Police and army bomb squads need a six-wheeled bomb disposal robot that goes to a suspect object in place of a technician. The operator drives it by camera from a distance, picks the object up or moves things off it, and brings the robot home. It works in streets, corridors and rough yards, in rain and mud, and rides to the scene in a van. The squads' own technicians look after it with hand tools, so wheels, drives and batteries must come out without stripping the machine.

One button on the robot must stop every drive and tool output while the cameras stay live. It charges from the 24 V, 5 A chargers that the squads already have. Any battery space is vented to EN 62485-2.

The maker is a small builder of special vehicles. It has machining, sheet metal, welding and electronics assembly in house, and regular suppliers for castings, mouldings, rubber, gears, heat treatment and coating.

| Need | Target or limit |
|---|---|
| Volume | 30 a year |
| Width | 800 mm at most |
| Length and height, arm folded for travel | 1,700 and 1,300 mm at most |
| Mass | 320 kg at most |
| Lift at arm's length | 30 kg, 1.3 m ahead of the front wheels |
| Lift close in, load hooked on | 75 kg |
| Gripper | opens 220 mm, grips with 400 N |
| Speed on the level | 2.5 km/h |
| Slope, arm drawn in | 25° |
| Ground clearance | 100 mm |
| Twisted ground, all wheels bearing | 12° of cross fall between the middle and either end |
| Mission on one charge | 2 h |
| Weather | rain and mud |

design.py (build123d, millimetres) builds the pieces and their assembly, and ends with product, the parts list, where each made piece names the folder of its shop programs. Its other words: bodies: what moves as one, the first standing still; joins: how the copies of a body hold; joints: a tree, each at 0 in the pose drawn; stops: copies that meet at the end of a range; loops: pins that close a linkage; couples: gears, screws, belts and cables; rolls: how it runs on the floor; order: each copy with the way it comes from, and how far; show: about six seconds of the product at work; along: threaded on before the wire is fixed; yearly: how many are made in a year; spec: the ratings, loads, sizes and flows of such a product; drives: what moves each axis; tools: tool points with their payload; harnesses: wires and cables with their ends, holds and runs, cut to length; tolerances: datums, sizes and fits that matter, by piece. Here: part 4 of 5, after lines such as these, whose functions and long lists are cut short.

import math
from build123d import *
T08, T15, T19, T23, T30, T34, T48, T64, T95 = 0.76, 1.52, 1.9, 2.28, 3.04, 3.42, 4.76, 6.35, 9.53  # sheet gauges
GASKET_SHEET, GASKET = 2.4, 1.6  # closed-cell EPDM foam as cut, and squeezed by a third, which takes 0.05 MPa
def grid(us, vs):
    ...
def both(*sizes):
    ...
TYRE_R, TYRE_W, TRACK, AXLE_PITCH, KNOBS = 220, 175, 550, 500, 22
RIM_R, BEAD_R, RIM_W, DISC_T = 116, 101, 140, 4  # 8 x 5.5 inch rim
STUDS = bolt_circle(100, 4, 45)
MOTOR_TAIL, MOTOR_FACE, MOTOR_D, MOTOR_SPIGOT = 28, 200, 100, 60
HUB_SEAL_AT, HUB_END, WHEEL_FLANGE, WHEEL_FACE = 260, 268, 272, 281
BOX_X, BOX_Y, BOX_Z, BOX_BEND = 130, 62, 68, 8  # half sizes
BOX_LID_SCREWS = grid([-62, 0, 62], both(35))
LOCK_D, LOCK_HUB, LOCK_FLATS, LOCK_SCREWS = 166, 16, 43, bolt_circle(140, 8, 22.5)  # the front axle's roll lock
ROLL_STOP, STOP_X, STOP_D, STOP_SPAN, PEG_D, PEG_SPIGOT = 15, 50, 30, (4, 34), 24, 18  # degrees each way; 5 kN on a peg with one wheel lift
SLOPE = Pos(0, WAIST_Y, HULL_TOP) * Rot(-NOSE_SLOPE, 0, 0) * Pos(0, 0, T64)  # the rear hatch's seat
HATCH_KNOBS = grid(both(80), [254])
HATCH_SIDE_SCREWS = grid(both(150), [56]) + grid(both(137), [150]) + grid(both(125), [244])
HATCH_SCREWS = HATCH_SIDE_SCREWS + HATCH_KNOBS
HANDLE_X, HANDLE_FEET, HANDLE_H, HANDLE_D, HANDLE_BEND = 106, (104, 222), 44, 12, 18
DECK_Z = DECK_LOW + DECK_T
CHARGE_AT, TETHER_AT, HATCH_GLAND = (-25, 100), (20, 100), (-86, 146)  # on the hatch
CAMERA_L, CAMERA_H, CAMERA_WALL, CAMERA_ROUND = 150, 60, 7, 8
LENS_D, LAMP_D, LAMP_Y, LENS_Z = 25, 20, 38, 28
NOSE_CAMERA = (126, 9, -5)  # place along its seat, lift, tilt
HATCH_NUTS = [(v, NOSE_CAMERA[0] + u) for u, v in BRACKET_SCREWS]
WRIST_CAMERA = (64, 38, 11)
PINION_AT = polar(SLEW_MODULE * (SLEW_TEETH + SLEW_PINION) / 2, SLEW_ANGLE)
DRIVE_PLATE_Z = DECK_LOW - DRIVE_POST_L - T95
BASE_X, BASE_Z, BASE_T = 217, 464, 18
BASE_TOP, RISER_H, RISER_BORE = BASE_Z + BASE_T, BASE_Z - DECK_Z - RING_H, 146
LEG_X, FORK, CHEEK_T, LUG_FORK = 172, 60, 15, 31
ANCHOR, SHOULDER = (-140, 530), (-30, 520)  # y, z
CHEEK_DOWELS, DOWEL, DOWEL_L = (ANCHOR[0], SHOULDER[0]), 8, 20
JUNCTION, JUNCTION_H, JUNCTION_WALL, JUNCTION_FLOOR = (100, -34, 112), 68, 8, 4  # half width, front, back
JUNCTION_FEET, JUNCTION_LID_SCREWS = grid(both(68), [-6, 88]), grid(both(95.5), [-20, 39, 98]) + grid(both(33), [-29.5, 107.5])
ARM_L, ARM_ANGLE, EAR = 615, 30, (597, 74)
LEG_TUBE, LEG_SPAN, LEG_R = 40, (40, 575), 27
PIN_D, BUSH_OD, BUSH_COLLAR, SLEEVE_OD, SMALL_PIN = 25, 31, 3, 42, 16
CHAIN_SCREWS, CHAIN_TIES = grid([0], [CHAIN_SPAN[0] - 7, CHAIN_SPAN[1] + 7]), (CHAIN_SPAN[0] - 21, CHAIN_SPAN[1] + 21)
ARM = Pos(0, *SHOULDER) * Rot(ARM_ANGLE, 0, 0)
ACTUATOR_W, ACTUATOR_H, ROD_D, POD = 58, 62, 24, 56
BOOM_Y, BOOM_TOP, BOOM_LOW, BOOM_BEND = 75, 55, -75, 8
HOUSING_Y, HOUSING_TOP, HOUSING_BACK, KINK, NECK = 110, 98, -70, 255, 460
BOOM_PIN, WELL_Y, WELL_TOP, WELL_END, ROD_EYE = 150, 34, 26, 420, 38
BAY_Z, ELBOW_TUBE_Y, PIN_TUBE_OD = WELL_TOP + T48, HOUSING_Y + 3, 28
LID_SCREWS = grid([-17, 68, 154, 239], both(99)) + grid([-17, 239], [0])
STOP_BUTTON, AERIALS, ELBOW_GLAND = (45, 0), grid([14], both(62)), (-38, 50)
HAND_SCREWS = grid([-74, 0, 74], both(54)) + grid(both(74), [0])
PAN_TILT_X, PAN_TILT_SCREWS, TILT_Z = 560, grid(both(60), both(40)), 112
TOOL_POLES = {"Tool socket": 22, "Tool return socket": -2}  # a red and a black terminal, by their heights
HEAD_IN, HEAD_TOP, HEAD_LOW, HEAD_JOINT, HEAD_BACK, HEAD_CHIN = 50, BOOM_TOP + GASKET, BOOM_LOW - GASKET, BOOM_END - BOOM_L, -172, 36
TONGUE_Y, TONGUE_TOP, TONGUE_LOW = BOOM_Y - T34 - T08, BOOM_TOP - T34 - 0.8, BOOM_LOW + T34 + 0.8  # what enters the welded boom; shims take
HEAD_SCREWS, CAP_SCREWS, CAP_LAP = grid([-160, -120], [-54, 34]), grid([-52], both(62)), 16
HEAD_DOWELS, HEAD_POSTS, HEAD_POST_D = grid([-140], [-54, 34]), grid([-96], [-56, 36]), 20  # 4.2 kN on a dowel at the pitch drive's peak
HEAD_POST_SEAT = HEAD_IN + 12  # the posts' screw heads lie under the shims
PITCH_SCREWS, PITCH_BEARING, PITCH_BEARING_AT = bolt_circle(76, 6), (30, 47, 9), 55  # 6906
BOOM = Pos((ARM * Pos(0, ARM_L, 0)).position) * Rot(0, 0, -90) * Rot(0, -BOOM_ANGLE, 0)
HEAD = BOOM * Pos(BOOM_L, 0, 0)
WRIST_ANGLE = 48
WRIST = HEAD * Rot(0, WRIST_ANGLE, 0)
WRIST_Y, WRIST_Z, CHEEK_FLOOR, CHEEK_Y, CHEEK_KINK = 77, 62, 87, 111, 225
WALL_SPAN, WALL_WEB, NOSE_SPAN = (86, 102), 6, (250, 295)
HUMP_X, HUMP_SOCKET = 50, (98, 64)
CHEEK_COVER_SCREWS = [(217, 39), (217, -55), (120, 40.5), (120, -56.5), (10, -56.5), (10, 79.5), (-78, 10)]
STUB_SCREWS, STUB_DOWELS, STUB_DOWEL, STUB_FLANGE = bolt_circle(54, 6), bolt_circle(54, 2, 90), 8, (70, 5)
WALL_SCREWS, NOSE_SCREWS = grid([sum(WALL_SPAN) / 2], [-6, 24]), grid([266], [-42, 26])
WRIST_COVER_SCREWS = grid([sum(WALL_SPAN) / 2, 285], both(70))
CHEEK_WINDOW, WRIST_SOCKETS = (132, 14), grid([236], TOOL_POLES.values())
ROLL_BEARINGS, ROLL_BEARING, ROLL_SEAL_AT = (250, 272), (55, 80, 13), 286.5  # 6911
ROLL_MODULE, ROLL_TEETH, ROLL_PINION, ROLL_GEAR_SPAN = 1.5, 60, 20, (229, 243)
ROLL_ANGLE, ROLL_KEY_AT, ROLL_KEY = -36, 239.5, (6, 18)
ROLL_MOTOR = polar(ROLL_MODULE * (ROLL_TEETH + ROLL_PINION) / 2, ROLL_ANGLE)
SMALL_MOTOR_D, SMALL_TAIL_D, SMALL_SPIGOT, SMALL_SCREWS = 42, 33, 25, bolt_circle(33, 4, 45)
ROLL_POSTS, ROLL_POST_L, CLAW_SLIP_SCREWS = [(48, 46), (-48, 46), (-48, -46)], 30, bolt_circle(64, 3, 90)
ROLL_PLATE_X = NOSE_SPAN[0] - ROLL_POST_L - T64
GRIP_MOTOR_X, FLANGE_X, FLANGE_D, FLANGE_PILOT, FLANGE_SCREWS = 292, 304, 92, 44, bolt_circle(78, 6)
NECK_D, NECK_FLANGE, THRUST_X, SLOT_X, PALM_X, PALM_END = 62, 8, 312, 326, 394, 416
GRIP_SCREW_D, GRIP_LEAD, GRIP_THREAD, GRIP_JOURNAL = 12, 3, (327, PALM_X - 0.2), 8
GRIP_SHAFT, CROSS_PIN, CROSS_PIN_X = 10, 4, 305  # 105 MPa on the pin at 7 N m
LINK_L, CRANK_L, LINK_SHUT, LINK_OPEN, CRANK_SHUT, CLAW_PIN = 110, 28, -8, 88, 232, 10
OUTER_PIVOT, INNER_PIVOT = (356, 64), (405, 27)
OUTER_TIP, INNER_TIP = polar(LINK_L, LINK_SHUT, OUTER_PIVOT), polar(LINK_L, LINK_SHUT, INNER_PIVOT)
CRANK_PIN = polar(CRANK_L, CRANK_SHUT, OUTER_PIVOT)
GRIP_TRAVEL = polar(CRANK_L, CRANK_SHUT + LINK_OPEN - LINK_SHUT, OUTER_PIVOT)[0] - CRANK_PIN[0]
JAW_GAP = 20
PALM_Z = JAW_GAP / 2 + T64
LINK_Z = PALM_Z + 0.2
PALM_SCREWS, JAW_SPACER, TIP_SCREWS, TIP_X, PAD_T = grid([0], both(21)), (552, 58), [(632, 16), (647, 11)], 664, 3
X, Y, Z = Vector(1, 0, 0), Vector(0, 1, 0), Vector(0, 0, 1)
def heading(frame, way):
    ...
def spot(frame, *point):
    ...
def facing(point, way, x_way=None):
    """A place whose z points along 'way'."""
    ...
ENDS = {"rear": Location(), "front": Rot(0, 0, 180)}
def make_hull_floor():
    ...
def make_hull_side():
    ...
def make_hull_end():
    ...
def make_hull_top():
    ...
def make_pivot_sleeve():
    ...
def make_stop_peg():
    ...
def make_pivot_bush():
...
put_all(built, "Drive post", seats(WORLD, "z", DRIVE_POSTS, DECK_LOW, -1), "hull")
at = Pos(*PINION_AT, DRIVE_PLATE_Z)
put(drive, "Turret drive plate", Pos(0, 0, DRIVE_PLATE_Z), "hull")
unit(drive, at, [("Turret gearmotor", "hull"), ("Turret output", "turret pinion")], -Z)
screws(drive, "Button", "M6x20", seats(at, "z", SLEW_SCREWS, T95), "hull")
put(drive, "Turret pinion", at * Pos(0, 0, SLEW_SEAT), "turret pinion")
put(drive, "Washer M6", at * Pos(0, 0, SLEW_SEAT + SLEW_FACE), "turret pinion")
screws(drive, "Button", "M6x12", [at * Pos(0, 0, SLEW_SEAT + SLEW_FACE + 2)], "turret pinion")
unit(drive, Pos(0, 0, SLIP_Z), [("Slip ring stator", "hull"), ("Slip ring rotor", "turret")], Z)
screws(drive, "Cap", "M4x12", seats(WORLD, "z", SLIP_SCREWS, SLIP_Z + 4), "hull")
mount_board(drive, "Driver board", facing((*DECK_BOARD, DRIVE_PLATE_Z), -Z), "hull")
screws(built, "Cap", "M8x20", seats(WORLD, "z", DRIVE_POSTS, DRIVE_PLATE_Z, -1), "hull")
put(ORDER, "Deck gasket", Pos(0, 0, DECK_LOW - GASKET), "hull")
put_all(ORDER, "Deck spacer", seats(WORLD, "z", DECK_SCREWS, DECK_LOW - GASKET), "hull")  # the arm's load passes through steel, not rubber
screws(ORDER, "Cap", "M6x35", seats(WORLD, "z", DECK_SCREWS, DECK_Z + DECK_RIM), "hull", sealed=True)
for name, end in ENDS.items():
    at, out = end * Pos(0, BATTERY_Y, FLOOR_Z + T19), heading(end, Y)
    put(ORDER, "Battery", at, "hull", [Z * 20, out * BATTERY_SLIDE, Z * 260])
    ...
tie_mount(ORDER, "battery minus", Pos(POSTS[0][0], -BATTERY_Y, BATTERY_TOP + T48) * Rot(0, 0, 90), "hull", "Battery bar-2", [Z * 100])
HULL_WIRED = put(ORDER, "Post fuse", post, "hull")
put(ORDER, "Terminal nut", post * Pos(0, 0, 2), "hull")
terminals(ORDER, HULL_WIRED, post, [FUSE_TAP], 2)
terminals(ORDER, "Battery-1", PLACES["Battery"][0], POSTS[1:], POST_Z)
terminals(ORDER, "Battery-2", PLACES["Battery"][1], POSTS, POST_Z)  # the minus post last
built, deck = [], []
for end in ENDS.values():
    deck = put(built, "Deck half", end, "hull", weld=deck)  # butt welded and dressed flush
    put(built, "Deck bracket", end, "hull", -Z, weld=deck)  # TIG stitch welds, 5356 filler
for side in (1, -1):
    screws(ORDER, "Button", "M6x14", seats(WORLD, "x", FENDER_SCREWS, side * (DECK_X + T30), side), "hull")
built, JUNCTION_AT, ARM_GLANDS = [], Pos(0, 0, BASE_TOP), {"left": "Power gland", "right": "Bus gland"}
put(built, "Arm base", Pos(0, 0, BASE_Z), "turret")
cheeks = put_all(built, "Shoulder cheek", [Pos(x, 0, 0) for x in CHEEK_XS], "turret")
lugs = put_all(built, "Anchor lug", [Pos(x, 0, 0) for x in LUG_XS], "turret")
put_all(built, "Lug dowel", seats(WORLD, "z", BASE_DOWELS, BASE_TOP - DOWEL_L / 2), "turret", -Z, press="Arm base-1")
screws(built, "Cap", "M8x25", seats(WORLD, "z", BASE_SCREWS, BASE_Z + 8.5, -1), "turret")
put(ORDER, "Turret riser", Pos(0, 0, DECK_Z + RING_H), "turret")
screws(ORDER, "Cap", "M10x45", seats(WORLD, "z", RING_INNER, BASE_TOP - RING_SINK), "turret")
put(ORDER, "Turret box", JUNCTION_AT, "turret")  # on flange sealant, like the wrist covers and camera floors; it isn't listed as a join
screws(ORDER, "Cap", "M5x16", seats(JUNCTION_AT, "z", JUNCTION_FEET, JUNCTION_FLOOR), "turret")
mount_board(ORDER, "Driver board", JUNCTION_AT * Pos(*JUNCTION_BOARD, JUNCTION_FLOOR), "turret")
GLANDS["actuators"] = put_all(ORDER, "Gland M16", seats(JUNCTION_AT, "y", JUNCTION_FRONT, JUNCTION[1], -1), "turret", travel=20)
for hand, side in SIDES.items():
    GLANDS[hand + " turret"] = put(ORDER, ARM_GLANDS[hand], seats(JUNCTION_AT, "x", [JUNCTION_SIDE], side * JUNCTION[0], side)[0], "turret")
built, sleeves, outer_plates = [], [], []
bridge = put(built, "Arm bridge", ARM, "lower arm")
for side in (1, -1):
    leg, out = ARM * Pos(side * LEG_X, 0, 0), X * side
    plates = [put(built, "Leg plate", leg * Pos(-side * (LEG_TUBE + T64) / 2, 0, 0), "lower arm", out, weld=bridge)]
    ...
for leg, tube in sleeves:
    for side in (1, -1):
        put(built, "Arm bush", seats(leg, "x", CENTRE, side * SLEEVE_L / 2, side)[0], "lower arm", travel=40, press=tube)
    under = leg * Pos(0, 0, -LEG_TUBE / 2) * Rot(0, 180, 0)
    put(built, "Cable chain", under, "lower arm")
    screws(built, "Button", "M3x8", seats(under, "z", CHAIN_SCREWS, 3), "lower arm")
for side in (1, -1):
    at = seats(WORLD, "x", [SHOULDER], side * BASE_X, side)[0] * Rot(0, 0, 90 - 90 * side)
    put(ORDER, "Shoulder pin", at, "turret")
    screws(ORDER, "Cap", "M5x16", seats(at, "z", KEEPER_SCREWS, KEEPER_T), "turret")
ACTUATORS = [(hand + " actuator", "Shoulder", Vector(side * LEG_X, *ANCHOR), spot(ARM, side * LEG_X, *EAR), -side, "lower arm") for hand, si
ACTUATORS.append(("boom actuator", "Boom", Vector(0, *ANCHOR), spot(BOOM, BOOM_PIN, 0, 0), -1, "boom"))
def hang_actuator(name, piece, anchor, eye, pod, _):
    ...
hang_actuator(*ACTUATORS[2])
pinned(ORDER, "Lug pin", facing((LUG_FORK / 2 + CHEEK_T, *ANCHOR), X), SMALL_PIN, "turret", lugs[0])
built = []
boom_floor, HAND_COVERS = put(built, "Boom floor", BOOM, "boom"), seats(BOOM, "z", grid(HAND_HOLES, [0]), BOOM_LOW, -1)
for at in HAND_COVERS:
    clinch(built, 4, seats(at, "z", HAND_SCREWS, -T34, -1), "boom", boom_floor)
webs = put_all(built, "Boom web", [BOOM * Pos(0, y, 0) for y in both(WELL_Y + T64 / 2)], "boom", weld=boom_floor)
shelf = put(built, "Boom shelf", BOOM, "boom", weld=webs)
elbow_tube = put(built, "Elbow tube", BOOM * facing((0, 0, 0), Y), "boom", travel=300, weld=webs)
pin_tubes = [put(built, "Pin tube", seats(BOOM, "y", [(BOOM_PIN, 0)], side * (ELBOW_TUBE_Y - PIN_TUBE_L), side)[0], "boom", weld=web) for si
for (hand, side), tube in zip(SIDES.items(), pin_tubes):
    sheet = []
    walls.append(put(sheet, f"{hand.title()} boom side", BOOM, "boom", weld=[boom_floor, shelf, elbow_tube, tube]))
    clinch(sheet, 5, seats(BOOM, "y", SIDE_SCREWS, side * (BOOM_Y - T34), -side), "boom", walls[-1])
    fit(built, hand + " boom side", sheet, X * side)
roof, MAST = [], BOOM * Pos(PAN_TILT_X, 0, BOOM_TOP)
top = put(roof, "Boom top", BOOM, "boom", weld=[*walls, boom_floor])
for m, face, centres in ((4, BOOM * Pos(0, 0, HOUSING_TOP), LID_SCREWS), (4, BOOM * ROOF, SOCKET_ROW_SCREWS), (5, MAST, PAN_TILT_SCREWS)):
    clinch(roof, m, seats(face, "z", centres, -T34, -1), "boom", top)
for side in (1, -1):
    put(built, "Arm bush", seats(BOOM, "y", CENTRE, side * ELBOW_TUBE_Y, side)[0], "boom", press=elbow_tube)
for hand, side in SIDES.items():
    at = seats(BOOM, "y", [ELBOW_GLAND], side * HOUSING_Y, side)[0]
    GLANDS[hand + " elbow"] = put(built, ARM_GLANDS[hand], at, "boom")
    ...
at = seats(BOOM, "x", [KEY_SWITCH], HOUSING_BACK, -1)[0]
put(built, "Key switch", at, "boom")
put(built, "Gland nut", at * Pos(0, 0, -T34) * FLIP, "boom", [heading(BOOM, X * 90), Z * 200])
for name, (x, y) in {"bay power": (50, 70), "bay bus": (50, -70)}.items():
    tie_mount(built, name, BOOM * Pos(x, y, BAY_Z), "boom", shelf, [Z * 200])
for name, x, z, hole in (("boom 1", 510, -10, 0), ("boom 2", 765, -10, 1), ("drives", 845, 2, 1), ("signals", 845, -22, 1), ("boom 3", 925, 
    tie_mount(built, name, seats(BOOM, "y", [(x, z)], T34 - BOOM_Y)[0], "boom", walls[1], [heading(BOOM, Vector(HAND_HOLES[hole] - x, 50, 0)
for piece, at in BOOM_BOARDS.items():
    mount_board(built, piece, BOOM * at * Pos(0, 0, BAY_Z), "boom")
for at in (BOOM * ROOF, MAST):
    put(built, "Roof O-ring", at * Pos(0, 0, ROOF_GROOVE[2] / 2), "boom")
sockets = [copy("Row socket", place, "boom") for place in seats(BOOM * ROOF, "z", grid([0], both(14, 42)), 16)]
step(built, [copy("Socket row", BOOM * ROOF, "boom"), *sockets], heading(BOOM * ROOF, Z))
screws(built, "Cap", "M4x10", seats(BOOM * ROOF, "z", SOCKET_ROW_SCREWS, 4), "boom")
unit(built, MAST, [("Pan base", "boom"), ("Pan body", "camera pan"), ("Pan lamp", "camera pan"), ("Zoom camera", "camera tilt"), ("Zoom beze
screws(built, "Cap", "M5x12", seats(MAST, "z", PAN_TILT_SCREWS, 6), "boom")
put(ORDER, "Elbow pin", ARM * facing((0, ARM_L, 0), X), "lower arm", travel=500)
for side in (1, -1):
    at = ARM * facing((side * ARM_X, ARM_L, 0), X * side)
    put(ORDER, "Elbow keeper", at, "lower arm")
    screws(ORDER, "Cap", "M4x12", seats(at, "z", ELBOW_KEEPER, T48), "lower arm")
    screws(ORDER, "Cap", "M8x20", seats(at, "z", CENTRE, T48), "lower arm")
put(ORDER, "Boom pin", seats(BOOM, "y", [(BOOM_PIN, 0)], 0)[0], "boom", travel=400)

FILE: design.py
for side in (1, -1):
    at = seats(BOOM, "y", [(BOOM_PIN, 0)], side * ELBOW_TUBE_Y, side)[0]
    put(ORDER, "Washer M6", at, "boom")
    screws(ORDER, "Button", "M6x16", [at * Pos(0, 0, 2)], "boom")
for actuator, side, cheek, plate in zip(ACTUATORS, (1, -1), cheeks, outer_plates):
    hang_actuator(*actuator)
    pinned(ORDER, "Anchor pin", facing((side * BASE_X, *ANCHOR), X * side), SMALL_PIN, "turret", cheek)
    pinned(ORDER, "Ear pin", ARM * facing((side * (LEG_X + LEG_TUBE / 2 + T64), *EAR), X * side), SMALL_PIN, "lower arm", plate)

# ---- boom head with the pitch drive
built, head_plates = [], []
STUBS = [WRIST * facing((0, 0, 0), Y * side) for side in (1, -1)]
head_plates.append(put(built, "Left head plate", HEAD, "boom"))
step(built, [copy("Pitch gearmotor", HEAD, "boom"), copy("Pitch output", STUBS[0], "wrist")], -X)
screws(built, "Cap", "M8x25", seats(HEAD, "y", PITCH_SCREWS, HEAD_IN + 14), "boom")
put_all(built, "Head post", seats(HEAD, "y", HEAD_POSTS, 0, -1), "boom")
head_plates.append(put(built, "Right head plate", HEAD, "boom", -X))
for side in (1, -1):
    screws(built, "Cap", "M8x25", seats(HEAD, "y", HEAD_POSTS, side * HEAD_POST_SEAT, side), "boom")
    put(built, "Head shim", HEAD * Pos(0, side * (TONGUE_Y + T08 / 2), 0), "boom", X * side)
for at, plate in zip(STUBS, head_plates):
    bearing(built, "Pitch bearing", at * Pos(0, 0, PITCH_BEARING_AT), plate, "boom", "wrist", heading(at, Z))
    put(built, "Pitch seal", at * Pos(0, 0, PITCH_BEARING_AT + PITCH_BEARING[2] + 0.5), "boom", press=plate)
fit(ORDER, "boom head", built, heading(HEAD, X))
for side in (1, -1):
    screws(ORDER, "Button", "M6x16", seats(HEAD, "y", HEAD_SCREWS, side * BOOM_Y, side), "boom")
    put_all(ORDER, "Head dowel", seats(HEAD, "y", HEAD_DOWELS, side * (BOOM_Y - DOWEL_L), side), "boom", press=head_plates[side < 0])
for face, sheet in ((HEAD * Pos(0, 0, BOOM_TOP), top), (HEAD * Pos(0, 0, BOOM_LOW) * FLIP, boom_floor)):
    put(ORDER, "Head gasket", face, "boom", travel=60, glue=sheet)  # self-adhesive
put(ORDER, "Head cap", HEAD, "boom", heading(HEAD, X))  # on flange sealant along both plates, which isn't listed as a join
screws(ORDER, "Button", "M4x10", seats(HEAD, "z", CAP_SCREWS, HEAD_TOP + T15), "boom")
screws(ORDER, "Button", "M4x10", seats(HEAD, "z", CAP_SCREWS, HEAD_LOW - T15, -1), "boom")

# ---- roll drive and grip drive, built on the wrist's nose
built, plate = [], []
ALONG, AHEAD, UP = WRIST * facing((0, 0, 0), X), heading(WRIST, X), heading(WRIST, Z)
nose = put(built, "Wrist nose", WRIST, "wrist")
front_ring = bearing(built, "Roll bearing", ALONG * Pos(0, 0, ROLL_BEARINGS[1]), nose, "wrist", "claw", AHEAD)
put(built, "Roll seal", ALONG * Pos(0, 0, ROLL_SEAL_AT), "wrist", press=nose)
spindle = put(built, "Roll spindle", ALONG, "claw", press=front_ring)  # a tube through the empty rear seat backs the inner ring
bearing(built, "Roll bearing", ALONG * Pos(0, 0, ROLL_BEARINGS[0]), nose, "wrist", "claw", -AHEAD, spindle)
put(built, "Roll key", ALONG * Pos(ROLL_BEARING[0] / 2 - 3.5, 0, ROLL_KEY_AT), "claw", X, press=spindle)
put(built, "Roll gear", ALONG, "claw", -AHEAD)
put(built, "Circlip 55", ALONG * Pos(0, 0, ROLL_GEAR_SPAN[0]) * FLIP, "claw", snap=spindle)
put_all(built, "Post", seats(ALONG, "z", ROLL_POSTS, NOSE_SPAN[0], -1), "wrist")
ROLL_DRIVE, CLAW_SLIP = ALONG * Pos(*ROLL_MOTOR, ROLL_PLATE_X), ALONG * Pos(0, 0, ROLL_PLATE_X)
at = ALONG * Pos(*ROLL_MOTOR, 0) * Rot(0, 0, 180 / ROLL_PINION)
put(plate, "Roll motor plate", CLAW_SLIP, "wrist")
step(plate, [copy("Roll gearmotor", ROLL_DRIVE, "wrist"), copy("Roll output", at * Pos(0, 0, ROLL_PLATE_X), "roll pinion")], -AHEAD)
screws(plate, "Cap", "M4x12", seats(ROLL_DRIVE, "z", SMALL_SCREWS, T64), "wrist")
put(plate, "Roll pinion", at * Pos(0, 0, ROLL_GEAR_SPAN[0]), "roll pinion")
put(plate, "Washer M4", at * Pos(0, 0, ROLL_GEAR_SPAN[1]), "roll pinion")
screws(plate, "Button", "M4x10", [at * Pos(0, 0, ROLL_GEAR_SPAN[1] + 1)], "roll pinion")
unit(plate, CLAW_SLIP, [("Claw slip stator", "wrist"), ("Claw slip rotor", "claw")], -AHEAD)
screws(plate, "Button", "M3x12", seats(CLAW_SLIP, "z", CLAW_SLIP_SCREWS, T64), "wrist")
fit(built, "roll motor", plate, -AHEAD)
screws(built, "Cap", "M6x16", seats(CLAW_SLIP, "z", ROLL_POSTS, 0, -1), "wrist")
drive = []
unit(drive, ALONG * Pos(0, 0, GRIP_MOTOR_X), [("Grip gearmotor", "claw"), ("Grip output", "grip screw")], -AHEAD)
put(drive, "Grip ring", ALONG, "claw")
put(drive, "Grip screw", ALONG, "grip screw")
put(drive, "Cross pin", seats(ALONG, "x", [(0, CROSS_PIN_X)], -10)[0], "grip screw", press="Grip screw-1")
fit(built, "grip drive", drive, -AHEAD, 300)
screws(built, "Button", "M4x12", seats(ALONG, "z", SMALL_SCREWS, GRIP_MOTOR_X + 5), "claw")
put_all(built, "Rotor set screw", seats(CLAW_SLIP, "y", CLAW_ROTOR_SCREW, -CLAW_ROTOR_R, -1), "claw", travel=60)
at = ALONG * Pos(0, 0, THRUST_X + THRUST_H) * FLIP
step(built, [copy("Thrust bearing shaft washer", ALONG * Pos(0, 0, THRUST_X), "grip screw"), copy("Thrust bearing balls", at * Pos(0, 0, THRUST_H / 2), "claw"),
             copy("Thrust bearing housing washer", at, "claw", press="Claw neck-1")], AHEAD)
put(built, "Claw neck", ALONG, "claw")
screws(built, "Button", "M5x14", seats(ALONG, "z", FLANGE_SCREWS, FLANGE_X + NECK_FLANGE), "claw")
put(built, "Crosshead", WRIST * Pos(CRANK_PIN[0], 0, 0), "crosshead", AHEAD)
palm = put(built, "Claw palm", WRIST, "claw", AHEAD)
screws(built, "Cap", "M6x35", seats(ALONG, "z", PALM_SCREWS, PALM_END), "claw")
put(built, "Screw bush", ALONG * Pos(0, 0, PALM_X), "claw", press=palm)

# ---- jaws and links
HALVES = {"left": WRIST, "right": WRIST * FLIP}
for hand, half in HALVES.items():
    jaw, body, layer = [], hand + " jaw", (JAW_GAP + T64) / 2
    put(jaw, "Jaw plate", half * Pos(0, 0, -layer), body)
    tip = put(jaw, "Jaw tip", half, body)
    put(jaw, "Jaw spacer", half * Pos(*JAW_SPACER, -JAW_GAP / 2), body)
    put(jaw, "Jaw plate", half * Pos(0, 0, layer), body)
    for side in (1, -1):
        screws(jaw, "Button", "M5x14", seats(half, "z", [JAW_SPACER, *TIP_SCREWS], side * PALM_Z, side), body)
    put(jaw, "Jaw pad", half, body, heading(half, -Y), glue=tip)
    upper = {}
    for link, pivot in (("outer", OUTER_PIVOT), ("inner", INNER_PIVOT)):
        for side in both(-SIDES[hand]):
            upper[link] = put(built, f"{link.title()} link", half * Pos(*pivot, side * (LINK_Z + T64 / 2)) * Rot(0, 0, LINK_SHUT), f"{hand} {link} link", heading(half, Z * side))
        pinned(built, "Claw pin", WRIST * Pos(pivot[0], SIDES[hand] * pivot[1], LINK_Z + T64), CLAW_PIN, f"{hand} {link} link", upper[link])
    fit(built, body, jaw, heading(half, Y))
    for link, (x, y) in (("outer", CRANK_PIN), ("outer", OUTER_TIP), ("inner", INNER_TIP)):
        pinned(built, "Claw pin", WRIST * Pos(x, SIDES[hand] * y, LINK_Z + T64), CLAW_PIN, f"{hand} {link} link", upper[link])

# ---- wrist housing
for hand, side in SIDES.items():
    cheek = put(built, f"{hand.title()} wrist cheek", WRIST, "wrist", X * side)
    tie_mount(built, hand + " cheek", seats(WRIST, "y", [(72, 8)], side * CHEEK_FLOOR, side)[0], "wrist", cheek, [X * (60 * side)])
    screws(built, "Cap", "M8x20", seats(WRIST, "y", NOSE_SCREWS, side * (WRIST_Y + 6), side), "wrist")
wall = put(built, "Wrist wall", WRIST, "wrist", [AHEAD * -15, UP * 200])
tie_mount(built, "wrist wall", seats(WRIST, "x", [(0, 25)], WALL_SPAN[0] + WALL_WEB)[0], "wrist", wall, [UP * 100])
for side in (1, -1):
    screws(built, "Cap", "M8x25", seats(WRIST, "y", WALL_SCREWS, side * CHEEK_FLOOR, side), "wrist")
    put(built, "Camera socket", seats(WRIST, "x", [(side * HUMP_SOCKET[0], HUMP_SOCKET[1])], HUMP_X)[0], "wrist")
    for piece, at in zip(TOOL_POLES, seats(WRIST, "y", WRIST_SOCKETS, side * (CHEEK_Y - 12), side)):
        put(built, piece, at, "wrist")
fit(ORDER, "wrist", built, AHEAD, 300)
put(ORDER, "Pitch shaft", STUBS[0], "wrist")  # slid in by hand, until its spline finds the gear's
put_all(ORDER, "Pitch dowel", seats(STUBS[0], "z", STUB_DOWELS, WRIST_Y + 1), "wrist", press="Left wrist cheek-1")
put(ORDER, "Pitch trunnion", STUBS[1], "wrist")
for at in STUBS:
    ARM_WIRED = screws(ORDER, "Button", "M6x14", seats(at, "z", STUB_SCREWS, CHEEK_FLOOR + STUB_FLANGE[1]), "wrist")[0]

# ---- covers, once the harnesses are in
for at in HAND_COVERS:
    put(ORDER, "Boom cover gasket", at, "boom", travel=30)
    put(ORDER, "Boom cover", at * Pos(0, 0, GASKET), "boom", travel=30)
    screws(ORDER, "Button", "M4x12", seats(at, "z", HAND_SCREWS, GASKET + T23), "boom")
for side in (1, -1):
    put(ORDER, "Cheek gasket", WRIST * Pos(0, side * (CHEEK_Y + GASKET / 2), 0), "wrist", X * side)
    put(ORDER, "Cheek cover", WRIST * Pos(0, side * (CHEEK_Y + GASKET + T19 / 2), 0), "wrist", X * side)
    screws(ORDER, "Button", "M4x10", seats(WRIST, "y", CHEEK_COVER_SCREWS, side * (CHEEK_Y + GASKET + T19), side), "wrist")
for piece, half in zip(("Wrist top", "Wrist bottom"), HALVES.values()):
    put(ORDER, piece, half * Pos(0, 0, WRIST_Z - T23), "wrist", travel=60)
    screws(ORDER, "Button", "M4x10", seats(half, "z", WRIST_COVER_SCREWS, WRIST_Z), "wrist")
camera_head(ORDER, "wrist camera", WRIST * Pos(WRIST_CAMERA[0], 0, WRIST_Z), WRIST_CAMERA, "Wrist camera bracket", "wrist")
put(ORDER, "Camera plug", PLACES["Camera socket"][0], "wrist", press="Camera socket-1")  # held by its threaded coupling ring
built, LID_AT = [], BOOM * Pos(0, 0, HOUSING_TOP + GASKET)
put(built, "Boom lid", LID_AT, "boom")
unit(built, LID_AT * Pos(*STOP_BUTTON, T23), [("Stop switch", "boom"), ("Stop mushroom", "boom")], heading(BOOM, Z))
put(built, "Panel nut", LID_AT * Pos(*STOP_BUTTON, 0) * FLIP, "boom")
for piece, at in zip(("Video radio", "Command radio"), seats(LID_AT, "z", AERIALS, 0)):
    put(built, piece, at, "boom", heading(at, -Z))
    put(built, "Aerial", at * Pos(0, 0, T23), "boom")
put(ORDER, "Boom lid gasket", BOOM * Pos(0, 0, HOUSING_TOP), "boom")
fit(ORDER, "boom lid", built, heading(BOOM, Z))
screws(ORDER, "Button", "M4x12", seats(LID_AT, "z", LID_SCREWS, T23), "boom", sealed=True)
put(ORDER, "Turret box gasket", JUNCTION_AT * Pos(0, 0, JUNCTION_H), "turret", [Z * 2, Y * 700])
put(ORDER, "Turret box lid", JUNCTION_AT * Pos(0, 0, JUNCTION_H + GASKET), "turret", [Z * 2, Y * 700])
screws(ORDER, "Button", "M4x10", seats(JUNCTION_AT, "z", JUNCTION_LID_SCREWS, JUNCTION_H + GASKET + T30), "turret")
HATCHES = {name: end * SLOPE * Pos(0, 0, GASKET) for name, end in ENDS.items()}
for name, at in HATCHES.items():
    built, under = [], ENDS[name] * Pos(0, AXLE_PITCH, TYRE_R - BOX_Z) * FLIP
    put(ORDER, "Axle box gasket", under, name + " axle", travel=60)
    put(ORDER, "Axle box lid", under * Pos(0, 0, GASKET), name + " axle", travel=60)
    screws(ORDER, "Button", "M4x16", seats(under, "z", BOX_LID_SCREWS, GASKET + T30), name + " axle", sealed=True)
    lid = put(built, f"{name.title()} hatch", at, "hull")
    clinch(built, 5, seats(at, "z", HATCH_NUTS, 0, -1), "hull", lid)
    put_all(built, "Handle", seats(at, "z", grid(both(HANDLE_X), HANDLE_FEET[:1]), T48), "hull")
    screws(built, "Button", "M6x16", seats(at, "z", grid(both(HANDLE_X), HANDLE_FEET), 0, -1), "hull", sealed=True)
    camera_head(built, name + " camera", at * Pos(0, NOSE_CAMERA[0], T48) * Rot(0, 0, 90), NOSE_CAMERA, "Hull camera bracket", "hull")
    GLANDS[name + " hatch"] = put(built, "Gland M12", at * Pos(*HATCH_GLAND, T48), "hull")
    if name == "rear":
        put(built, "Charging socket", at * Pos(*CHARGE_AT, T48), "hull")
        put(built, "Tether socket", at * Pos(*TETHER_AT, T48), "hull")
    put(ORDER, "Hatch gasket", at * Pos(0, 0, -GASKET), "hull", [heading(at, Y) * 14, heading(at, Z) * 100])
    put_all(ORDER, "Deck spacer", seats(at, "z", HATCH_SCREWS, -GASKET), "hull", travel=60)
    fit(ORDER, name + " hatch", built, [heading(at, Y) * 14, heading(at, Z) * 100])
    screws(ORDER, "Button", "M5x16", seats(at, "z", HATCH_SIDE_SCREWS, T48), "hull", sealed=True)
    knobs(ORDER, seats(at, "z", HATCH_KNOBS, T48))

# ---- wheels
for wheel, (_, at) in WHEELS.items():
    unit(ORDER, at * Pos(0, 0, TRACK / 2), [("Tyre", wheel), ("Rim", wheel)], heading(at, Z))
    put_all(ORDER, "Wheel nut", seats(at, "z", STUDS, WHEEL_FACE + DISC_T), wheel)


# ======== wiring
# BAT    24 V, two 12 V 55 Ah blocks in series > 150 A post fuse > isolator > contactor; 7.5 A branch to the power board
# CHARGE from the inlet through a 5 A fuse to the battery post, ahead of the isolator: the robot charges switched off
# +24V   behind the contactor, on four self-resetting breakers; the controller gives full current to the wheels or to the arm, not to both
#        70 A to each traction controller: three wheel motors of 15.5 A (31 A at peak, for 10 s) and their brakes; the left one also lifts the axle lock, 2.5 A
#        30 A through the slip ring to the turret driver: three actuators of 9 A with their potentiometers
#        25 A to the deck driver (turret 7.5 A, brake, potentiometer) and through the slip ring to the boom driver (pitch 5 A, roll and grip 3.2 A,
#        two brakes, three position sensors) and the tool supply (1.7 A); each driver limits its motors to these currents, and fuses its brakes at 1.5 A
# +12V   3 A from the power board, on the bus: cameras and radios 2.5 A, each camera on its own self-resetting fuse. Each board makes its own 5 V
# TOOLS  12 V 2 A, made on the tool board from +24V behind the key switch, once the operator arms it; a relay holds each pair of tool sockets shorted and floating until it is fired
# The contactor's coil current passes the stop button's own contact and the power board's watchdog: drives and tools lose their supply, the brakes and the axle lock fall in, the cameras stay on.
BUS = ["+12V", "GND", "CANH", "CANL", "STOP_OUT", "STOP_BACK", "VIDEO", "SCREEN"]
COLOURS = ["red", "black", "yellow", "green", "orange", "violet", "white", "grey", "blue", "brown"]
TOOL_NETS, TOOL_SIGNALS = [[f"TOOL{k}", f"RETURN{k}"] for k in range(1, 5)], ["ARM", "FIRE1", "FIRE2", "FIRE3", "FIRE4", "ARMED_SENSE", "GND"]
BOOM_TOOLS, WRIST_TOOLS = sum(TOOL_NETS[:2], []), sum(TOOL_NETS[2:], [])
CAMERA_LEAD, SOCKET_LEAD, RADIO_LEAD = (CAMERA_L - CAMERA_WALL - 40, -10, LENS_Z + 8), (0, 0, -8), (RADIO_L, 0, -RADIO_H / 2)
HARNESSES = []


def place_of(name):
    piece, number = name.rsplit("-", 1)
    return PLACES[piece][int(number) - 1]


def plug(board, number, threaded=False):
    return {"board": board, "ref": f"J{number}", **({"fitted_in_place": True} if threaded else {})}


def lead(name, at, out, by="lead", **more):
    """An end on a bought unit, in the unit's own coordinates."""
    return {"on": name, "by": by, "at": spot(place_of(name), *at), "out": heading(place_of(name), out), **more}


def lug(name, number, *out):
    return {**LUGS[name, number], "out": Vector(out).normalized()}

def gland(name):
    return {"by": name, "at": spot(place_of(name), 0, 0, 13), "along": heading(place_of(name), Z)}


def fork(frame, at, along, body="hull"):
    return {"body": body, "at": spot(frame, *at), "along": heading(frame, Vector(along).normalized())}


def harness(name, after, nodes, runs, wires=(), cables=()):
    HARNESSES.append({"name": name, "after": after, "ends": {k: node for k, node in nodes.items() if "along" not in node},
                      "holds": {k: node for k, node in nodes.items() if "along" in node}, "runs": runs, "wires": list(wires), "cables": list(cables)})


def sleeved(*via, cover="sleeve"):
    return {"via": list(via), "cover": cover}


def along_wall(row):
    """A row of the hull's tie mounts: its holds, and the way through them with a little slack."""
    holds = {f"tie{name[-1]}": tie for name, tie in TIES.items() if name.startswith(row)}
    names = list(holds)
    return holds, names[:1] + [item for a, b in zip(names, names[1:]) for item in (round(1.04 * (holds[b]["at"] - holds[a]["at"]).length), b)]


def strands(a, b, size, amps, nets, first=1, onto=1):
    """Wires from consecutive pins of a, starting at 'first', to those of b, starting at 'onto'."""
    return [[net, f"{a}.{first + k}", f"{b}.{onto + k}", f"{size} {COLOURS[k]}", amps] for k, net in enumerate(nets)]


def two_core(kind, d, a, b, nets, first, onto):
    return {"kind": kind, "d": d, "from": a, "to": b, "cores": [[net, str(first + k), str(onto + k), colour, 0.05] for k, (net, colour) in enumerate(zip(nets, ("white", "grey")))]}


def coax(a, b, net, first, onto, screen="GND"):
    return two_core("75 ohm micro coax", 1.5, a, b, [net, screen], first, onto)


def data_pair(a, b, first, onto, nets=("CANH", "CANL")):
    return two_core("2x0.14 screened twisted pair, flex", 2.8, a, b, nets, first, onto)


def bus(a, b):
    """Its wires and its cables."""
    return (strands(a, b, "AWG22 silicone", 2.5, BUS[:2]) + strands(a, b, "AWG24 silicone", 0.4, BUS)[4:6], [data_pair(a, b, 3, 3), coax(a, b, "VIDEO", 7, 7, "SCREEN")])


ARM_FEED, ACTUATOR_FEED = ("2.5 mm2 silicone", 22), ("AWG12 silicone", 27)


def supply(a, b, size, amps):
    return [["GND", f"{a}.1", f"{b}.1", size + " black", amps], ["+24V", f"{a}.2", f"{b}.2", size + " red", amps]]


def channel(a, b, k, size, amps, more, onto=1):
    """A driver's motor pair, and its pins for the brake (2) and the position sensor (4 to 6)."""
    nets = {2: "BRAKE", 4: "+5V", 5: f"POS{k}", 6: "GND"}
    return [[f"M{k}A", f"{a}.1", f"{b}.{onto}", size + " red", amps], [f"M{k}B", f"{a}.3", f"{b}.{onto + 1}", size + " black", amps],
            *([nets[pin], f"{a}.{pin}", f"{b}.{n}", "AWG26 silicone " + COLOURS[pin], 0.4] for n, pin in enumerate(more, onto + 2))]


def screened(a, b, nets, amps):
    return {"kind": "4x0.25 screened cable", "d": 5.3, "from": a, "to": b, "cores": [[net, str(k), str(k), COLOURS[k - 1], amps] for k, net in enumerate(nets, 1)]}


def heavy(name, after, net, size, amps, a, b, *via, **holds):
    harness(name, after, {"a": a, "b": b, **holds}, [["a", *via, "b"]], [[net, "a.1", "b.1", f"{size} mm2 silicone {'black' if net == 'GND' else 'red'}", amps]])


# ---- hull
POWER, COMMAND, TOOL_BOARD = "Power board-1", "Command board-1", "Tool board-1"
DRIVERS, BANKS = [f"Driver board-{k}" for k in (1, 2, 3)], {"left": "Traction controller-1", "right": "Traction controller-2"}
heavy("Left bank plus", POWER, "+24V", 16, 51, lug("Fuse block-1", 4, 1, -1), lug(BANKS["left"], 0, 0, 1), 160)
heavy("Left bank minus", POWER, "GND", 16, 51, lug("Minus bar-1", 5, 0, -1), lug(BANKS["left"], 1, 0, 1), 49)
heavy("Right bank plus", POWER, "+24V", 16, 48, lug("Fuse block-1", 1, -1, -2), lug(BANKS["right"], 0, -1, 3), 140, (-80, -10, 160))
heavy("Right bank minus", POWER, "GND", 16, 48, lug("Minus bar-1", 0, -1, -2), lug(BANKS["right"], 1, 1, 2), 62)
# Cables are bolted to the switchgear while the deck is open, and to the batteries last of all.
heavy("Battery minus", POWER, "GND", 35, 103, {**lug("Battery-2", 1, 0, 1), "after": HULL_WIRED}, lug("Minus bar-1", 3, 0, -1), 35, "bar", 365, (-85, -150, 350), (-70, -110, 290), (5, -75, 190),
      bar={**TIES["battery minus"], "after": HULL_WIRED})
heavy("Main feed", POWER, "BAT", 35, 103, lug("Isolator-1", 1, 2, 0, -1), lug("Contactor-1", 0, 1, 0), 225, (115, 392, 225), "back", 128, "wall", 113, back=TIES["left main 0"], wall=TIES["left main 1"])
heavy("Battery link", HULL_WIRED, "MID", 35, 103, lug("Battery-1", 0, 0, -1), lug("Battery-2", 0, 0, 1), 35, "rear", 490, (140, 100, 335), (140, 0, 315), (90, -120, 335), "front", 35,
      rear=TIES["rear bar"], front=TIES["front bar"])
heavy("Battery plus", HULL_WIRED, "BAT", 35, 103, lug("Post fuse-1", 0, 1, 0), lug("Isolator-1", 0, 1, 0), 220, (72, 322, 332))
WHEEL_CORES = [("A", "2.5 mm2", 15.5), ("B", "2.5 mm2", 15.5), ("BRAKE+", "AWG16", 0.5), ("BRAKE-", "AWG16", 0.5)]
for k, wheel in enumerate(WHEELS, 1):
    axle, hand, _ = wheel.split()
    side, (end, outward) = SIDES[hand], {"front": (-1, 0), "middle": (0, -1), "rear": (1, 1)}[axle]
    nodes, wall = along_wall(f"{hand} {axle}")
    mouth = AXLE_PITCH - BOX_Y - trunnion_thread(LOCK_HUB if axle == "front" else T48)[1]
    pivot = [(side * x, end * y, TYRE_R) for x, y in ((8, 450), (6, mouth + 12), (30, mouth - 8), (110, 360))]
    nodes.update(motor=lead(f"Wheel gearmotor-{k}", (22 * (end or -1), 0, MOTOR_TAIL), -Z),
                 bank=lead(BANKS[hand], (*CONTROLLER_PLUGS[1 + side * outward], CONTROLLER_H), Z, "Mega-Fit 2x2", row=X, keyed="labelled sleeves"))
    harness(wheel.capitalize(), "@rear right wheel hub", nodes,
            [sleeved("motor", *([335, *pivot, *wall, 190 if end > 0 else 130] if end else [155, (side * 12, -60, 235)]), "bank", cover="braid")],
            [[f"W{k}{net}", f"motor.{pin}", f"bank.{pin}", f"{size} silicone {COLOURS[pin - 1]}", amps] for pin, (net, size, amps) in enumerate(WHEEL_CORES, 1)])
holds, wall = along_wall("left lock")
harness("Axle lock", POWER, dict(lock=lead("Axle lock-1", (-LOCK_D / 2, 0, LOCK_FACE + 15), -X), bank=lead(BANKS["left"], (*CONTROLLER_PLUGS[4], CONTROLLER_H), Z, "Mini-Fit 2x1", row=X), **holds),
        [sleeved("lock", 105, *wall, 185, "bank", cover="twisted")], strands("lock", "bank", "AWG20 silicone", 2.5, ["LOCK+", "LOCK-"]))
holds, wall = along_wall("right control")
harness("Hull control", POWER,
        dict(supply=plug(POWER, 1), control=plug(POWER, 4), board=fork(WORLD, (-112, 368, 235), (-0.3, 0, -1)), **holds, floor=TIES["floor"],
             middle=fork(WORLD, (-45, 35, 165), (1, -0.3, 0)), fuse=lug("Fuse block-1", 0, -1, 0), minus=lug("Minus bar-1", 1, 0, 1), coil=lead("Contactor-1", (2, -20, 30), -Y),
             banks=fork(WORLD, (-12, -45, 182), -Y), **{hand: lead(bank, (*CONTROLLER_PLUGS[3], CONTROLLER_H), Z, "JST XH 3", row=X) for hand, bank in BANKS.items()}),
        [["supply", 110, "board"], ["control", 47, "board"], sleeved("board", 85, *wall, 142, "floor", 105, "middle", 100, "banks", cover="tape"), ["floor", 45, "fuse"], ["middle", 42, "minus"],
         ["middle", 185, "coil"], *(sleeved("banks", 120, hand, cover="tape") for hand in BANKS)],
        [["BAT", "supply.1", "fuse.1", "1 mm2 flex red", 5], ["GND", "supply.2", "minus.1", "1 mm2 flex black", 5], *strands("control", "coil", "AWG22", 0.4, ["STOP_BACK", "COIL_LOW"]),
         *strands("control", "left", "AWG24", 0.05, ["GND"], 5, 3), *strands("control", "right", "AWG24", 0.05, ["GND"], 8, 3)],
        [data_pair("control", "left", 3, 1), data_pair("control", "right", 6, 1)])
for name, outlet, stud, x, (size, amps), end, via in (("Actuator", 2, 2, -10, ACTUATOR_FEED, lead("Slip ring stator-1", SLIP_INLET, -Z, "XT60", row=X), [140]),
                                                      ("Arm", 3, 4, 10, ARM_FEED, plug(DRIVERS[0], 1), [190, (-10, -20, 280)])):
    harness(name + " feed", POWER,
            dict(fuse=lug("Fuse block-1", outlet, 0, -1), minus=lug("Minus bar-1", stud, -1, 3), pair=fork(WORLD, (x, 30, 205), Z), deck={**end, "after": "@deck plate", "keyed": "labelled sleeves"}),
            [["fuse", 80, "pair"], ["minus", 70, "pair"], sleeved("pair", *via, "deck")], [["+24V", "fuse.1", "deck.2", size + " red", amps], ["GND", "minus.1", "deck.1", size + " black", amps]])
holds, wall = along_wall("right bus")
harness("Hull bus", "@deck plate", dict(power=plug(POWER, 2), driver=plug(DRIVERS[0], 3), **holds), [sleeved("power", 85, *wall, 170, "driver", cover="braid")], *bus("power", "driver"))
harness("Deck power", DRIVERS[0], dict(ring=lead("Slip ring stator-1", (8, -8, 0), -Z), power=plug(DRIVERS[0], 2)), [["ring", 135, "power"]], supply("power", "ring", ARM_FEED[0], 14))
harness("Deck bus", DRIVERS[0], dict(ring=lead("Slip ring stator-1", (-8, -8, 0), -Z), bus=plug(DRIVERS[0], 4)), [["ring", 160, "bus"]], *bus("bus", "ring"))
harness("Turret motor", DRIVERS[0], dict(motor=lead("Turret gearmotor-1", (SLEW_TAIL + 50, SLEW_WORM[0] - 31, SLEW_WORM[1]), -Y), driver=plug(DRIVERS[0], 5)), [["motor", 115, "driver"]],
        channel("driver", "motor", 1, "AWG18 silicone", 7.5, (2, 4, 5, 6)))
# The hatches' leads are long enough to stand a hatch up beside its opening.
holds, wall = along_wall("left camera")
for name, number, camera, ties, via in (("front", 5, 3, holds, [260, (20, 358, 272), *wall, 380, (60, -320, 325)]), ("rear", 6, 2, {}, [300, (-60, 320, 240)])):
    harness(name.title() + " camera", HULL_WIRED,
            dict(board={**plug(POWER, number, True), "keyed": "labelled sleeves"}, hatch=gland(GLANDS[name + " hatch"]), case=gland(GLANDS[name + " camera"]), camera=lead(f"Camera module-{camera}", CAMERA_LEAD, -X), **ties),
            [["board", *via, "hatch", 63, "case", 110, "camera"]], cables=[screened("board", "camera", [name.upper() + "_12V", "GND", name.upper() + "_CAM"], 0.25)])
harness("Charging", HULL_WIRED, dict(board=plug(POWER, 3), socket=lead("Charging socket-1", SOCKET_LEAD, -Z, "solder")), [["board", 320, (-70, 305, 250), (-25, 295, 352), "socket"]],
        strands("board", "socket", "AWG20 silicone", 4, ["CHARGE", "GND"]))
harness("Charging lead", HULL_WIRED, dict(board={**plug(POWER, 8), "keyed": "labelled sleeves"}, fuse=lead("Post fuse-1", (21, 9, 6), Y)), [["board", 140, "fuse"]], strands("board", "fuse", "AWG20 silicone", 4, ["CHARGE"]))
harness("Tether", HULL_WIRED, dict(board=plug(POWER, 7), socket=lead("Tether socket-1", SOCKET_LEAD, -Z, "solder")), [["board", 340, (-15, 320, 250), (50, 295, 338), (45, 268, 344), "socket"]],
        strands("board", "socket", "AWG24", 0.05, ["GND"], 3, 3), [data_pair("board", "socket", 1, 1, ["TETHER_A", "TETHER_B"]), coax("board", "socket", "VIDEO_OUT", 4, 4)])

# ---- turret and lower arm
ROTOR_TOP = BASE_TOP - SLIP_Z
harness("Turret power", DRIVERS[1], dict(ring=lead("Slip ring rotor-1", (-11, 0, ROTOR_TOP), Z), power=plug(DRIVERS[1], 1)), [["ring", 115, "power"]], supply("power", "ring", *ACTUATOR_FEED))
harness("Turret bus", DRIVERS[1], dict(ring=lead("Slip ring rotor-1", (0, 5, ROTOR_TOP), Z), bus=plug(DRIVERS[1], 4)), [["ring", 140, "bus"]], *bus("bus", "ring"))
for (name, *_), motor, k, way_in in zip(ACTUATORS, ("Shoulder motor-1", "Shoulder motor-2", "Boom motor-1"), (3, 1, 2), GLANDS["actuators"]):
    harness(name.capitalize(), ARM_WIRED, dict(driver={**plug(DRIVERS[1], 4 + k, True), "keyed": "labelled sleeves"}, box=gland(way_in), motor=lead(motor, (POD + 12, 0, POD_SPAN[0]), -Z)),
            [["driver", 115, "box"], sleeved("box", 175, "motor")], channel("driver", "motor", k, "AWG18 silicone", 9, (4, 5, 6)))
for k, (hand, load, start, number, cores, (tail, shoulder, elbow, head)) in enumerate((
        ("left", "power", lead("Slip ring rotor-1", (11, 0, ROTOR_TOP), Z, "XT60", row=Y, fitted_in_place=True), 1, [supply("turret", "boom", ARM_FEED[0], 14)], (130, 300, 270, 105)),
        ("right", "bus", plug(DRIVERS[1], 3, True), 3, bus("turret", "boom"), (95, 310, 285, 185))), 1):
    chain = {key: {"tie": f"Cable chain-{k}", "at": spot(place_of(f"Cable chain-{k}"), 0, y, 14), "along": heading(ARM, Y)} for key, y in zip(("low", "high"), CHAIN_TIES)}
    harness("Arm " + load, "Elbow pin-1", dict(turret=start, box=gland(GLANDS[hand + " turret"]), elbow=gland(GLANDS[hand + " elbow"]), bay=TIES["bay " + load], boom=plug(DRIVERS[2], number, True), **chain),
            [["turret", tail, "box"], sleeved("box", shoulder, "low", 306, "high", elbow, "elbow", 125, "bay"), ["bay", head, "boom"]], *cores)

# ---- boom and wrist
harness("Boom bus", ARM_WIRED, dict(driver=plug(DRIVERS[2], 4), command=plug(COMMAND, 1)), [sleeved("driver", 180, "command", cover="braid")], *bus("driver", "command"))
harness("Stop button", ARM_WIRED, dict(board=plug(COMMAND, 2), button=lead("Stop switch-1", (8, 0, -30), X, "screw")), [["board", 145, "button"]], strands("board", "button", "AWG22", 0.4, BUS[4:6]))
harness("Tool supply", ARM_WIRED, dict(driver=plug(DRIVERS[2], 2), tools={**plug(TOOL_BOARD, 1), "keyed": "labelled sleeves"}), [["driver", 155, spot(BOOM, 160, 40, 86), "tools"]], supply("driver", "tools", ARM_FEED[0], 1.7))
harness("Tool signals", ARM_WIRED, dict(command=plug(COMMAND, 5), tools=plug(TOOL_BOARD, 2)), [sleeved("command", 115, "tools", cover="braid")], strands("command", "tools", "AWG26", 0.01, TOOL_SIGNALS), [data_pair("command", "tools", 8, 8)])
harness("Key switch", ARM_WIRED, dict(board=plug(TOOL_BOARD, 5), key=lead("Key switch-1", (0, 0, -KEY_SWITCH_DEEP), -Z)), [sleeved("board", 110, "key", cover="twisted")],
        strands("board", "key", "AWG22", 1.2, ["KEY_OUT", "KEY_BACK"]))
harness("Radios", ARM_WIRED, dict(board=plug(COMMAND, 3), command=lead("Command radio-1", RADIO_LEAD, X), video=lead("Video radio-1", RADIO_LEAD, X)), [["board", 130, "command"], ["board", 200, "video"]],
        strands("board", "command", "AWG24", 0.3, ["+12V", "GND", "RADIO_TX", "RADIO_RX"]) + strands("board", "video", "AWG24", 0.4, ["+12V", "GND"], 5), [coax("board", "video", "VIDEO_OUT", 7, 3)])
harness("Mast camera", ARM_WIRED, dict(board=plug(COMMAND, 4), camera=lead("Pan base-1", (0, 0, 0), -Z)), [sleeved("board", 440, "camera", cover="braid")],
        strands("board", "camera", "AWG24", 1, ["MAST_12V", "GND"]), [coax("board", "camera", "MAST_CAM", 3, 3), data_pair("board", "camera", 5, 5)])
# Each tool socket has a short lead, whose bullet plug passes the socket's hole and is joined at a hand hole or under the wrist's top.
POLES = {}
for k, (nets, (hand, side)) in enumerate(zip(TOOL_NETS, 2 * list(SIDES.items())), 1):
    for piece, net, z in zip(TOOL_POLES, nets, (46, 32)):
        host, loom, frame, at, way, length = (("boom side", "Boom sockets", BOOM, (490, side * (BOOM_Y - T34 - 2), z - 85), -1, 115) if k < 3 else
                                              ("wrist cheek", "Wrist", WRIST, (175, side * (WRIST_Y - 2), z), 1, 85))
        joint = {"on": f"{hand.title()} {host}-1", "by": "bullet", "at": spot(frame, *at)}
        POLES[net.lower()] = {**joint, "out": heading(frame, X * -way)}
        harness(net.capitalize() + " lead", f"{piece}-{k}", dict(socket=lead(f"{piece}-{k}", SOCKET_LEAD, -Z), plug={**joint, "out": heading(frame, X * way), "mates": f"{loom}.{net.lower()}"}),
                [["socket", length, "plug"]], [[net, "socket.1", "plug.1", "AWG22 silicone " + COLOURS[net != nets[0]], 2]])


def tool_wires(a, nets, first):
    return [[net, f"{a}.{first + k}", f"{net.lower()}.1", "AWG22 silicone " + COLOURS[k % 2], 2] for k, net in enumerate(nets)]


harness("Boom sockets", COMMAND, dict(board={**plug(TOOL_BOARD, 3), "keyed": "labelled sleeves"}, split=fork(BOOM, (330, 0, 25), X, "boom"), row=lead("Socket row-1", (0, 0, 0), -Z, "solder"), **{net.lower(): POLES[net.lower()] for net in BOOM_TOOLS}),
        [sleeved("board", 260, spot(BOOM, 135, 0, 62), spot(BOOM, 250, 0, 38), "split", cover="braid"), ["split", 125, "row"],
         *(["split", 255, net.lower()] for net in BOOM_TOOLS)],
        tool_wires("board", BOOM_TOOLS, 1) + strands("board", "row", "AWG24", 0.5, ["ACCESSORY", "GND"], 5), [data_pair("board", "row", 7, 3)])


def inline(name, pins, way, **more):
    """Half of a plug pair on its mount over the second hand hole, where the wrist parts from the boom."""
    return lead(TIES[name]["tie"], (0, 0, 9), X * way, f"Micro-Fit 2x{pins // 2}", row=heading(BOOM, Z), **more)


EYES = {"camera1": ("WRIST", 1), "camera2": ("AIM", 5)}  # the wrist's camera sockets: net and first pin
harness("Boom", COMMAND,
        dict(**{f"m{k}": {**plug(DRIVERS[2], 4 + k), "keyed": "labelled sleeves"} for k in (1, 2, 3)}, board=plug(COMMAND, 6), tools=plug(TOOL_BOARD, 4),
             bay=fork(BOOM, (262, 0, 62), (1, 0, -0.4), "boom"), near=TIES["boom 1"], far=TIES["boom 2"],
             pitch=lead("Pitch gearmotor-1", (PITCH_TAIL, *PITCH_MOTOR), -X, "Mini-Fit 2x3", row=X, after=ARM_WIRED), drives=inline("drives", 10, -1), signals=inline("signals", 12, -1)),
        [["m1", 145, "bay"], ["m2", 110, "bay"], ["m3", 80, "bay"], ["board", 75, "bay"], sleeved("tools", 205, "bay", cover="twisted"),
         sleeved("bay", 290, "near", 262, "far", cover="braid"), ["far", 150, "pitch"], ["far", 80, "drives"], ["far", 80, "signals"]],
        channel("m1", "pitch", 1, "AWG18 silicone", 5, (2, 4, 5, 6)) + channel("m2", "drives", 2, "AWG22 silicone", 3.2, (2, 6, 5)) + channel("m3", "drives", 3, "AWG22 silicone", 3.2, (4, 5, 6), 6)
        + [wire for net, pin in EYES.values() for wire in strands("board", "signals", "AWG26 silicone", 0.25, [net + "_12V", "GND"], pin, pin)] + strands("tools", "signals", "AWG24 silicone", 2, WRIST_TOOLS, 1, 9),
        [coax("board", "signals", net + "_CAM", pin + 2, pin + 2) for net, pin in EYES.values()])
GRIP_NETS = ["M3A", "M3B", "+5V", "POS3", "GND"]
# Its two plugs pass the pitch trunnion one after the other, on a cord that is laid in while the head is open.
harness("Wrist", ARM_WIRED,
        dict(drives=inline("drives", 10, 1, mates="Boom.drives"), signals=inline("signals", 12, 1, mates="Boom.signals"), boom=TIES["boom 3"], right=TIES["right cheek"], wall=TIES["wrist wall"], left=TIES["left cheek"],
             inside=fork(WRIST, (122, -50, 18), (-0.5, 1, 0), "wrist"), **{net.lower(): POLES[net.lower()] for net in WRIST_TOOLS},
             **{name: lead(f"Camera socket-{name[-1]}", SOCKET_LEAD, -Z, "solder") for name in EYES},
             roll=lead("Roll gearmotor-1", (0, SMALL_MOTOR_D / 2, 28 - ROLL_MOTOR_L), Y, "solder"), ring=lead("Claw slip stator-1", (-31, 8, -CLAW_SLIP_L), -Z, "solder")),
        [["drives", 80, "boom"], ["signals", 80, "boom"],
         ["boom", 345, spot(HEAD, -150, -34, -10), spot(HEAD, -22, -32, 0), spot(HEAD, 0, -70, 0), spot(WRIST, 12, -102, 0), "right", 105, spot(WRIST, 130, -85, 14), "inside", 60, "wall"],
         ["wall", 165, spot(WRIST, 130, 85, 14), "left", 115, spot(WRIST, 15, 102, 45), "camera1"], ["right", 125, spot(WRIST, 15, -102, 45), "camera2"], ["inside", 60, "ring"], ["wall", 75, "roll"],
         *(["wall", 115, net.lower()] for net in TOOL_NETS[2]), *(["inside", 62, net.lower()] for net in TOOL_NETS[3])],
        strands("drives", "roll", "AWG22 silicone", 3.2, ["M2A", "M2B"]) + strands("drives", "roll", "AWG26 silicone", 0.4, ["BRAKE", "GND"], 3, 3) + strands("drives", "ring", "AWG26 silicone", 0.05, ["POS2"], 5, 6)
        + strands("drives", "ring", "AWG22 silicone", 3.2, GRIP_NETS[:2], 6) + strands("drives", "ring", "AWG26 silicone", 0.05, GRIP_NETS[2:], 8, 3) + tool_wires("signals", WRIST_TOOLS, 9)
        + [wire for name, (net, pin) in EYES.items() for wire in strands("signals", name, "AWG26 silicone", 0.25, [net + "_12V", "GND"], pin)],
        [coax("signals", name, net + "_CAM", pin + 2, 3) for name, (net, pin) in EYES.items()])
harness("Grip motor", "Grip gearmotor-1", dict(ring=lead("Claw slip rotor-1", (0, 23.5, -CLAW_ROTOR_L), -Z), motor=lead("Grip gearmotor-1", (0, 0, -GRIP_MOTOR_L), -Z, "solder")), [["ring", 65, spot(ALONG, 0, 22, GRIP_MOTOR_X - GRIP_MOTOR_L - 12), "motor"]],
        strands("ring", "motor", "AWG22 silicone", 3.2, GRIP_NETS[:2]) + strands("ring", "motor", "AWG26 silicone", 0.05, GRIP_NETS)[2:])
harness("Wrist camera", "Camera plug-1",
        dict(plug=lead("Camera socket-1", (0, 0, PLUG_L), Z, "M12 4", drawn="Camera plug-1", fitted_in_place=True), case=gland(GLANDS["wrist camera"]), camera=lead("Camera module-1", CAMERA_LEAD, -X)),
        [["plug", 205, spot(WRIST, 170, 115, 105), "case", 110, "camera"]], cables=[screened("plug", "camera", ["WRIST_12V", "GND", "WRIST_CAM"], 0.25)])


# ======== joints and drives
def hinge(name, on, moves, at, axis, span=None, **more):
    return {"name": name, "type": "hinge", "on": on, "moves": moves, "at": at, "axis": axis, **({"range": span} if span else {}), **more}


def slide(name, on, moves, at, axis, span):
    return {**hinge(name, on, moves, at, axis, span), "type": "slide"}


def driven(joint, by, rated, peak, speed, brake=True):
    return {"joint": joint, "by": by, "rated": rated, "peak": peak, "speed": speed, "brake": brake}


SWING = LINK_OPEN - LINK_SHUT
JOINTS = [
    *[hinge(name + " axle roll", "hull", name + " axle", (0, 0, TYRE_R), heading(ENDS[name], Y), both(-ROLL_STOP), holds_by=held)
      for name, held in (("rear", "load"), ("front", ["Axle lock-1", "Axle lock hub-1"]))],
    *[hinge(wheel, carrier, wheel, at.position, X) for wheel, (carrier, at) in WHEELS.items()],
    hinge("turret", "hull", "turret", (0, 0, DECK_Z), Z, (-360, 360)),
    hinge("turret pinion", "hull", "turret pinion", (*PINION_AT, DRIVE_PLATE_Z), Z),
    hinge("shoulder", "turret", "lower arm", ARM.position, X, (0, 110), after={"elbow": 100}),
    hinge("elbow", "lower arm", "boom", BOOM.position, -X, (-5, 115)),  # with the shoulder raised, the boom actuator's stroke ends it sooner: at 32 for shoulder 60, at 61 for shoulder 110
    hinge("wrist pitch", "boom", "wrist", HEAD.position, X, (-90 - WRIST_ANGLE, 90 - WRIST_ANGLE)),
    hinge("claw roll", "wrist", "claw", spot(WRIST, FLANGE_X, 0, 0), AHEAD),
    hinge("roll pinion", "wrist", "roll pinion", ROLL_DRIVE.position, AHEAD),
    slide("grip", "claw", "crosshead", spot(WRIST, CRANK_PIN[0], 0, 0), AHEAD, (0, GRIP_TRAVEL)),
    hinge("grip screw", "claw", "grip screw", spot(WRIST, THRUST_X, 0, 0), AHEAD, (-360 * GRIP_TRAVEL / GRIP_LEAD, 0)),
    hinge("camera pan", "boom", "camera pan", MAST.position, heading(MAST, Z), (-170, 170)),
    hinge("camera tilt", "camera pan", "camera tilt", spot(MAST, 0, 0, TILT_Z), X, (-40, 40)),
]
LOOPS = []
for name, piece, anchor, eye, _, link in ACTUATORS:
    JOINTS += [hinge(name, "turret", name, anchor, X, (-5, 125)), slide(name + " stroke", name, name + " rod", anchor, (eye - anchor).normalized(), (-195, 5) if piece == "Shoulder" else (-40, 260))]
    LOOPS.append({"between": [name + " rod", link], "at": eye, "axis": X})
for hand, half in HALVES.items():
    axis = heading(half, Z)
    JOINTS += [hinge(hand + " outer link", "claw", hand + " outer link", spot(half, *OUTER_PIVOT, 0), axis, (0, SWING)),
               hinge(hand + " inner link", "claw", hand + " inner link", spot(half, *INNER_PIVOT, 0), axis, (0, SWING)),
               hinge(hand + " jaw", hand + " outer link", hand + " jaw", spot(half, *OUTER_TIP, 0), axis, (-SWING, 0))]
    LOOPS += [{"between": [hand + " jaw", hand + " inner link"], "at": spot(half, *INNER_TIP, 0), "axis": axis},
              {"between": ["crosshead", hand + " outer link"], "type": "slot", "at": spot(half, *CRANK_PIN, 0), "axis": axis, "along": heading(half, Y)}]
DRIVES = [
    *[driven(wheel, [f"Wheel gearmotor-{k}", f"Wheel output-{k}"], 60, 120, 240) for k, wheel in enumerate(WHEELS, 1)],
    driven("turret", ["Turret gearmotor-1", "Turret output-1"], 320, 480, 10),
    driven("shoulder", ["Shoulder actuator-1", "Shoulder rod-1"], 1460, 1800, 5),  # both actuators, 12 kN each on a lever of 61 to 110 mm; one is named
    driven("elbow", ["Boom actuator-1", "Boom rod-1"], 1220, 1520, 2.5),  # 20 kN on a lever of 61 to 150 mm
    driven("wrist pitch", ["Pitch gearmotor-1", "Pitch output-1"], 260, 330, 12),  # 0.32 N m x 1440 x 0.57; the gear bears 280 on average and 480 at peak
    driven("claw roll", ["Roll gearmotor-1", "Roll output-1"], 31, 45, 48),  # the brake holds 0.2 N m x 375
    driven("grip screw", ["Grip gearmotor-1", "Grip output-1"], 7, 7, 360, False),  # held to this by the driver: 5.9 kN in the screw, 500 N at each jaw; the screw locks itself
    driven("camera pan", ["Pan base-1", "Pan body-1"], 3, 5, 40),
    driven("camera tilt", ["Pan body-1", "Zoom camera-1"], 3, 5, 20),
]

def placed(piece, shape):
    return [place * shape for place in PLACES[piece]]


if __name__ == "__main__":
    assembly = Compound(children=[
        *placed("Hull floor", make_hull_floor()),  # Hull floor
        *placed("Battery tray", make_battery_tray()),  # Battery tray
        *placed("Floor boss", make_floor_boss()),  # Floor boss
        *placed("Hull side", make_hull_side()),  # Hull side
        *placed("Hull end", make_hull_end()),  # Hull end
        *placed("Pivot sleeve", make_pivot_sleeve()),  # Pivot sleeve
        *placed("Stop peg", make_stop_peg()),  # Stop peg
        *placed("Hull top", make_hull_top()),  # Hull top
        *placed("Pivot bush", make_pivot_bush()),  # Pivot bush
        *placed("Axle box", make_axle_box()),  # Axle box
        *placed("Axle box back", make_axle_box_back()),  # Axle box back
        *placed("Axle box flange", make_axle_box_flange()),  # Axle box flange
        *placed("Trunnion", make_trunnion()),  # Trunnion
        *placed("Thrust washer", make_thrust_washer()),  # Thrust washer
        *placed("Contactor link", make_contactor_link()),  # Contactor link
        *placed("Power board", make_power_board()),  # Power board
        *placed("Hub housing", make_hub_housing()),  # Hub housing
        *placed("Stub axle", make_stub_axle()),  # Stub axle
        *placed("Middle hub housing", make_middle_hub_housing()),  # Middle hub housing
        *placed("Deck plate", make_deck_plate()),  # Deck plate
        *placed("Turret gear", make_turret_gear()),  # Turret gear
        *placed("Turret drive plate", make_turret_drive_plate()),  # Turret drive plate
        *placed("Turret pinion", make_turret_pinion()),  # Turret pinion
        *placed("Driver board", make_driver_board()),  # Driver board
        *placed("Deck gasket", make_deck_gasket()),  # Deck gasket
        *placed("Battery bar", make_battery_bar()),  # Battery bar
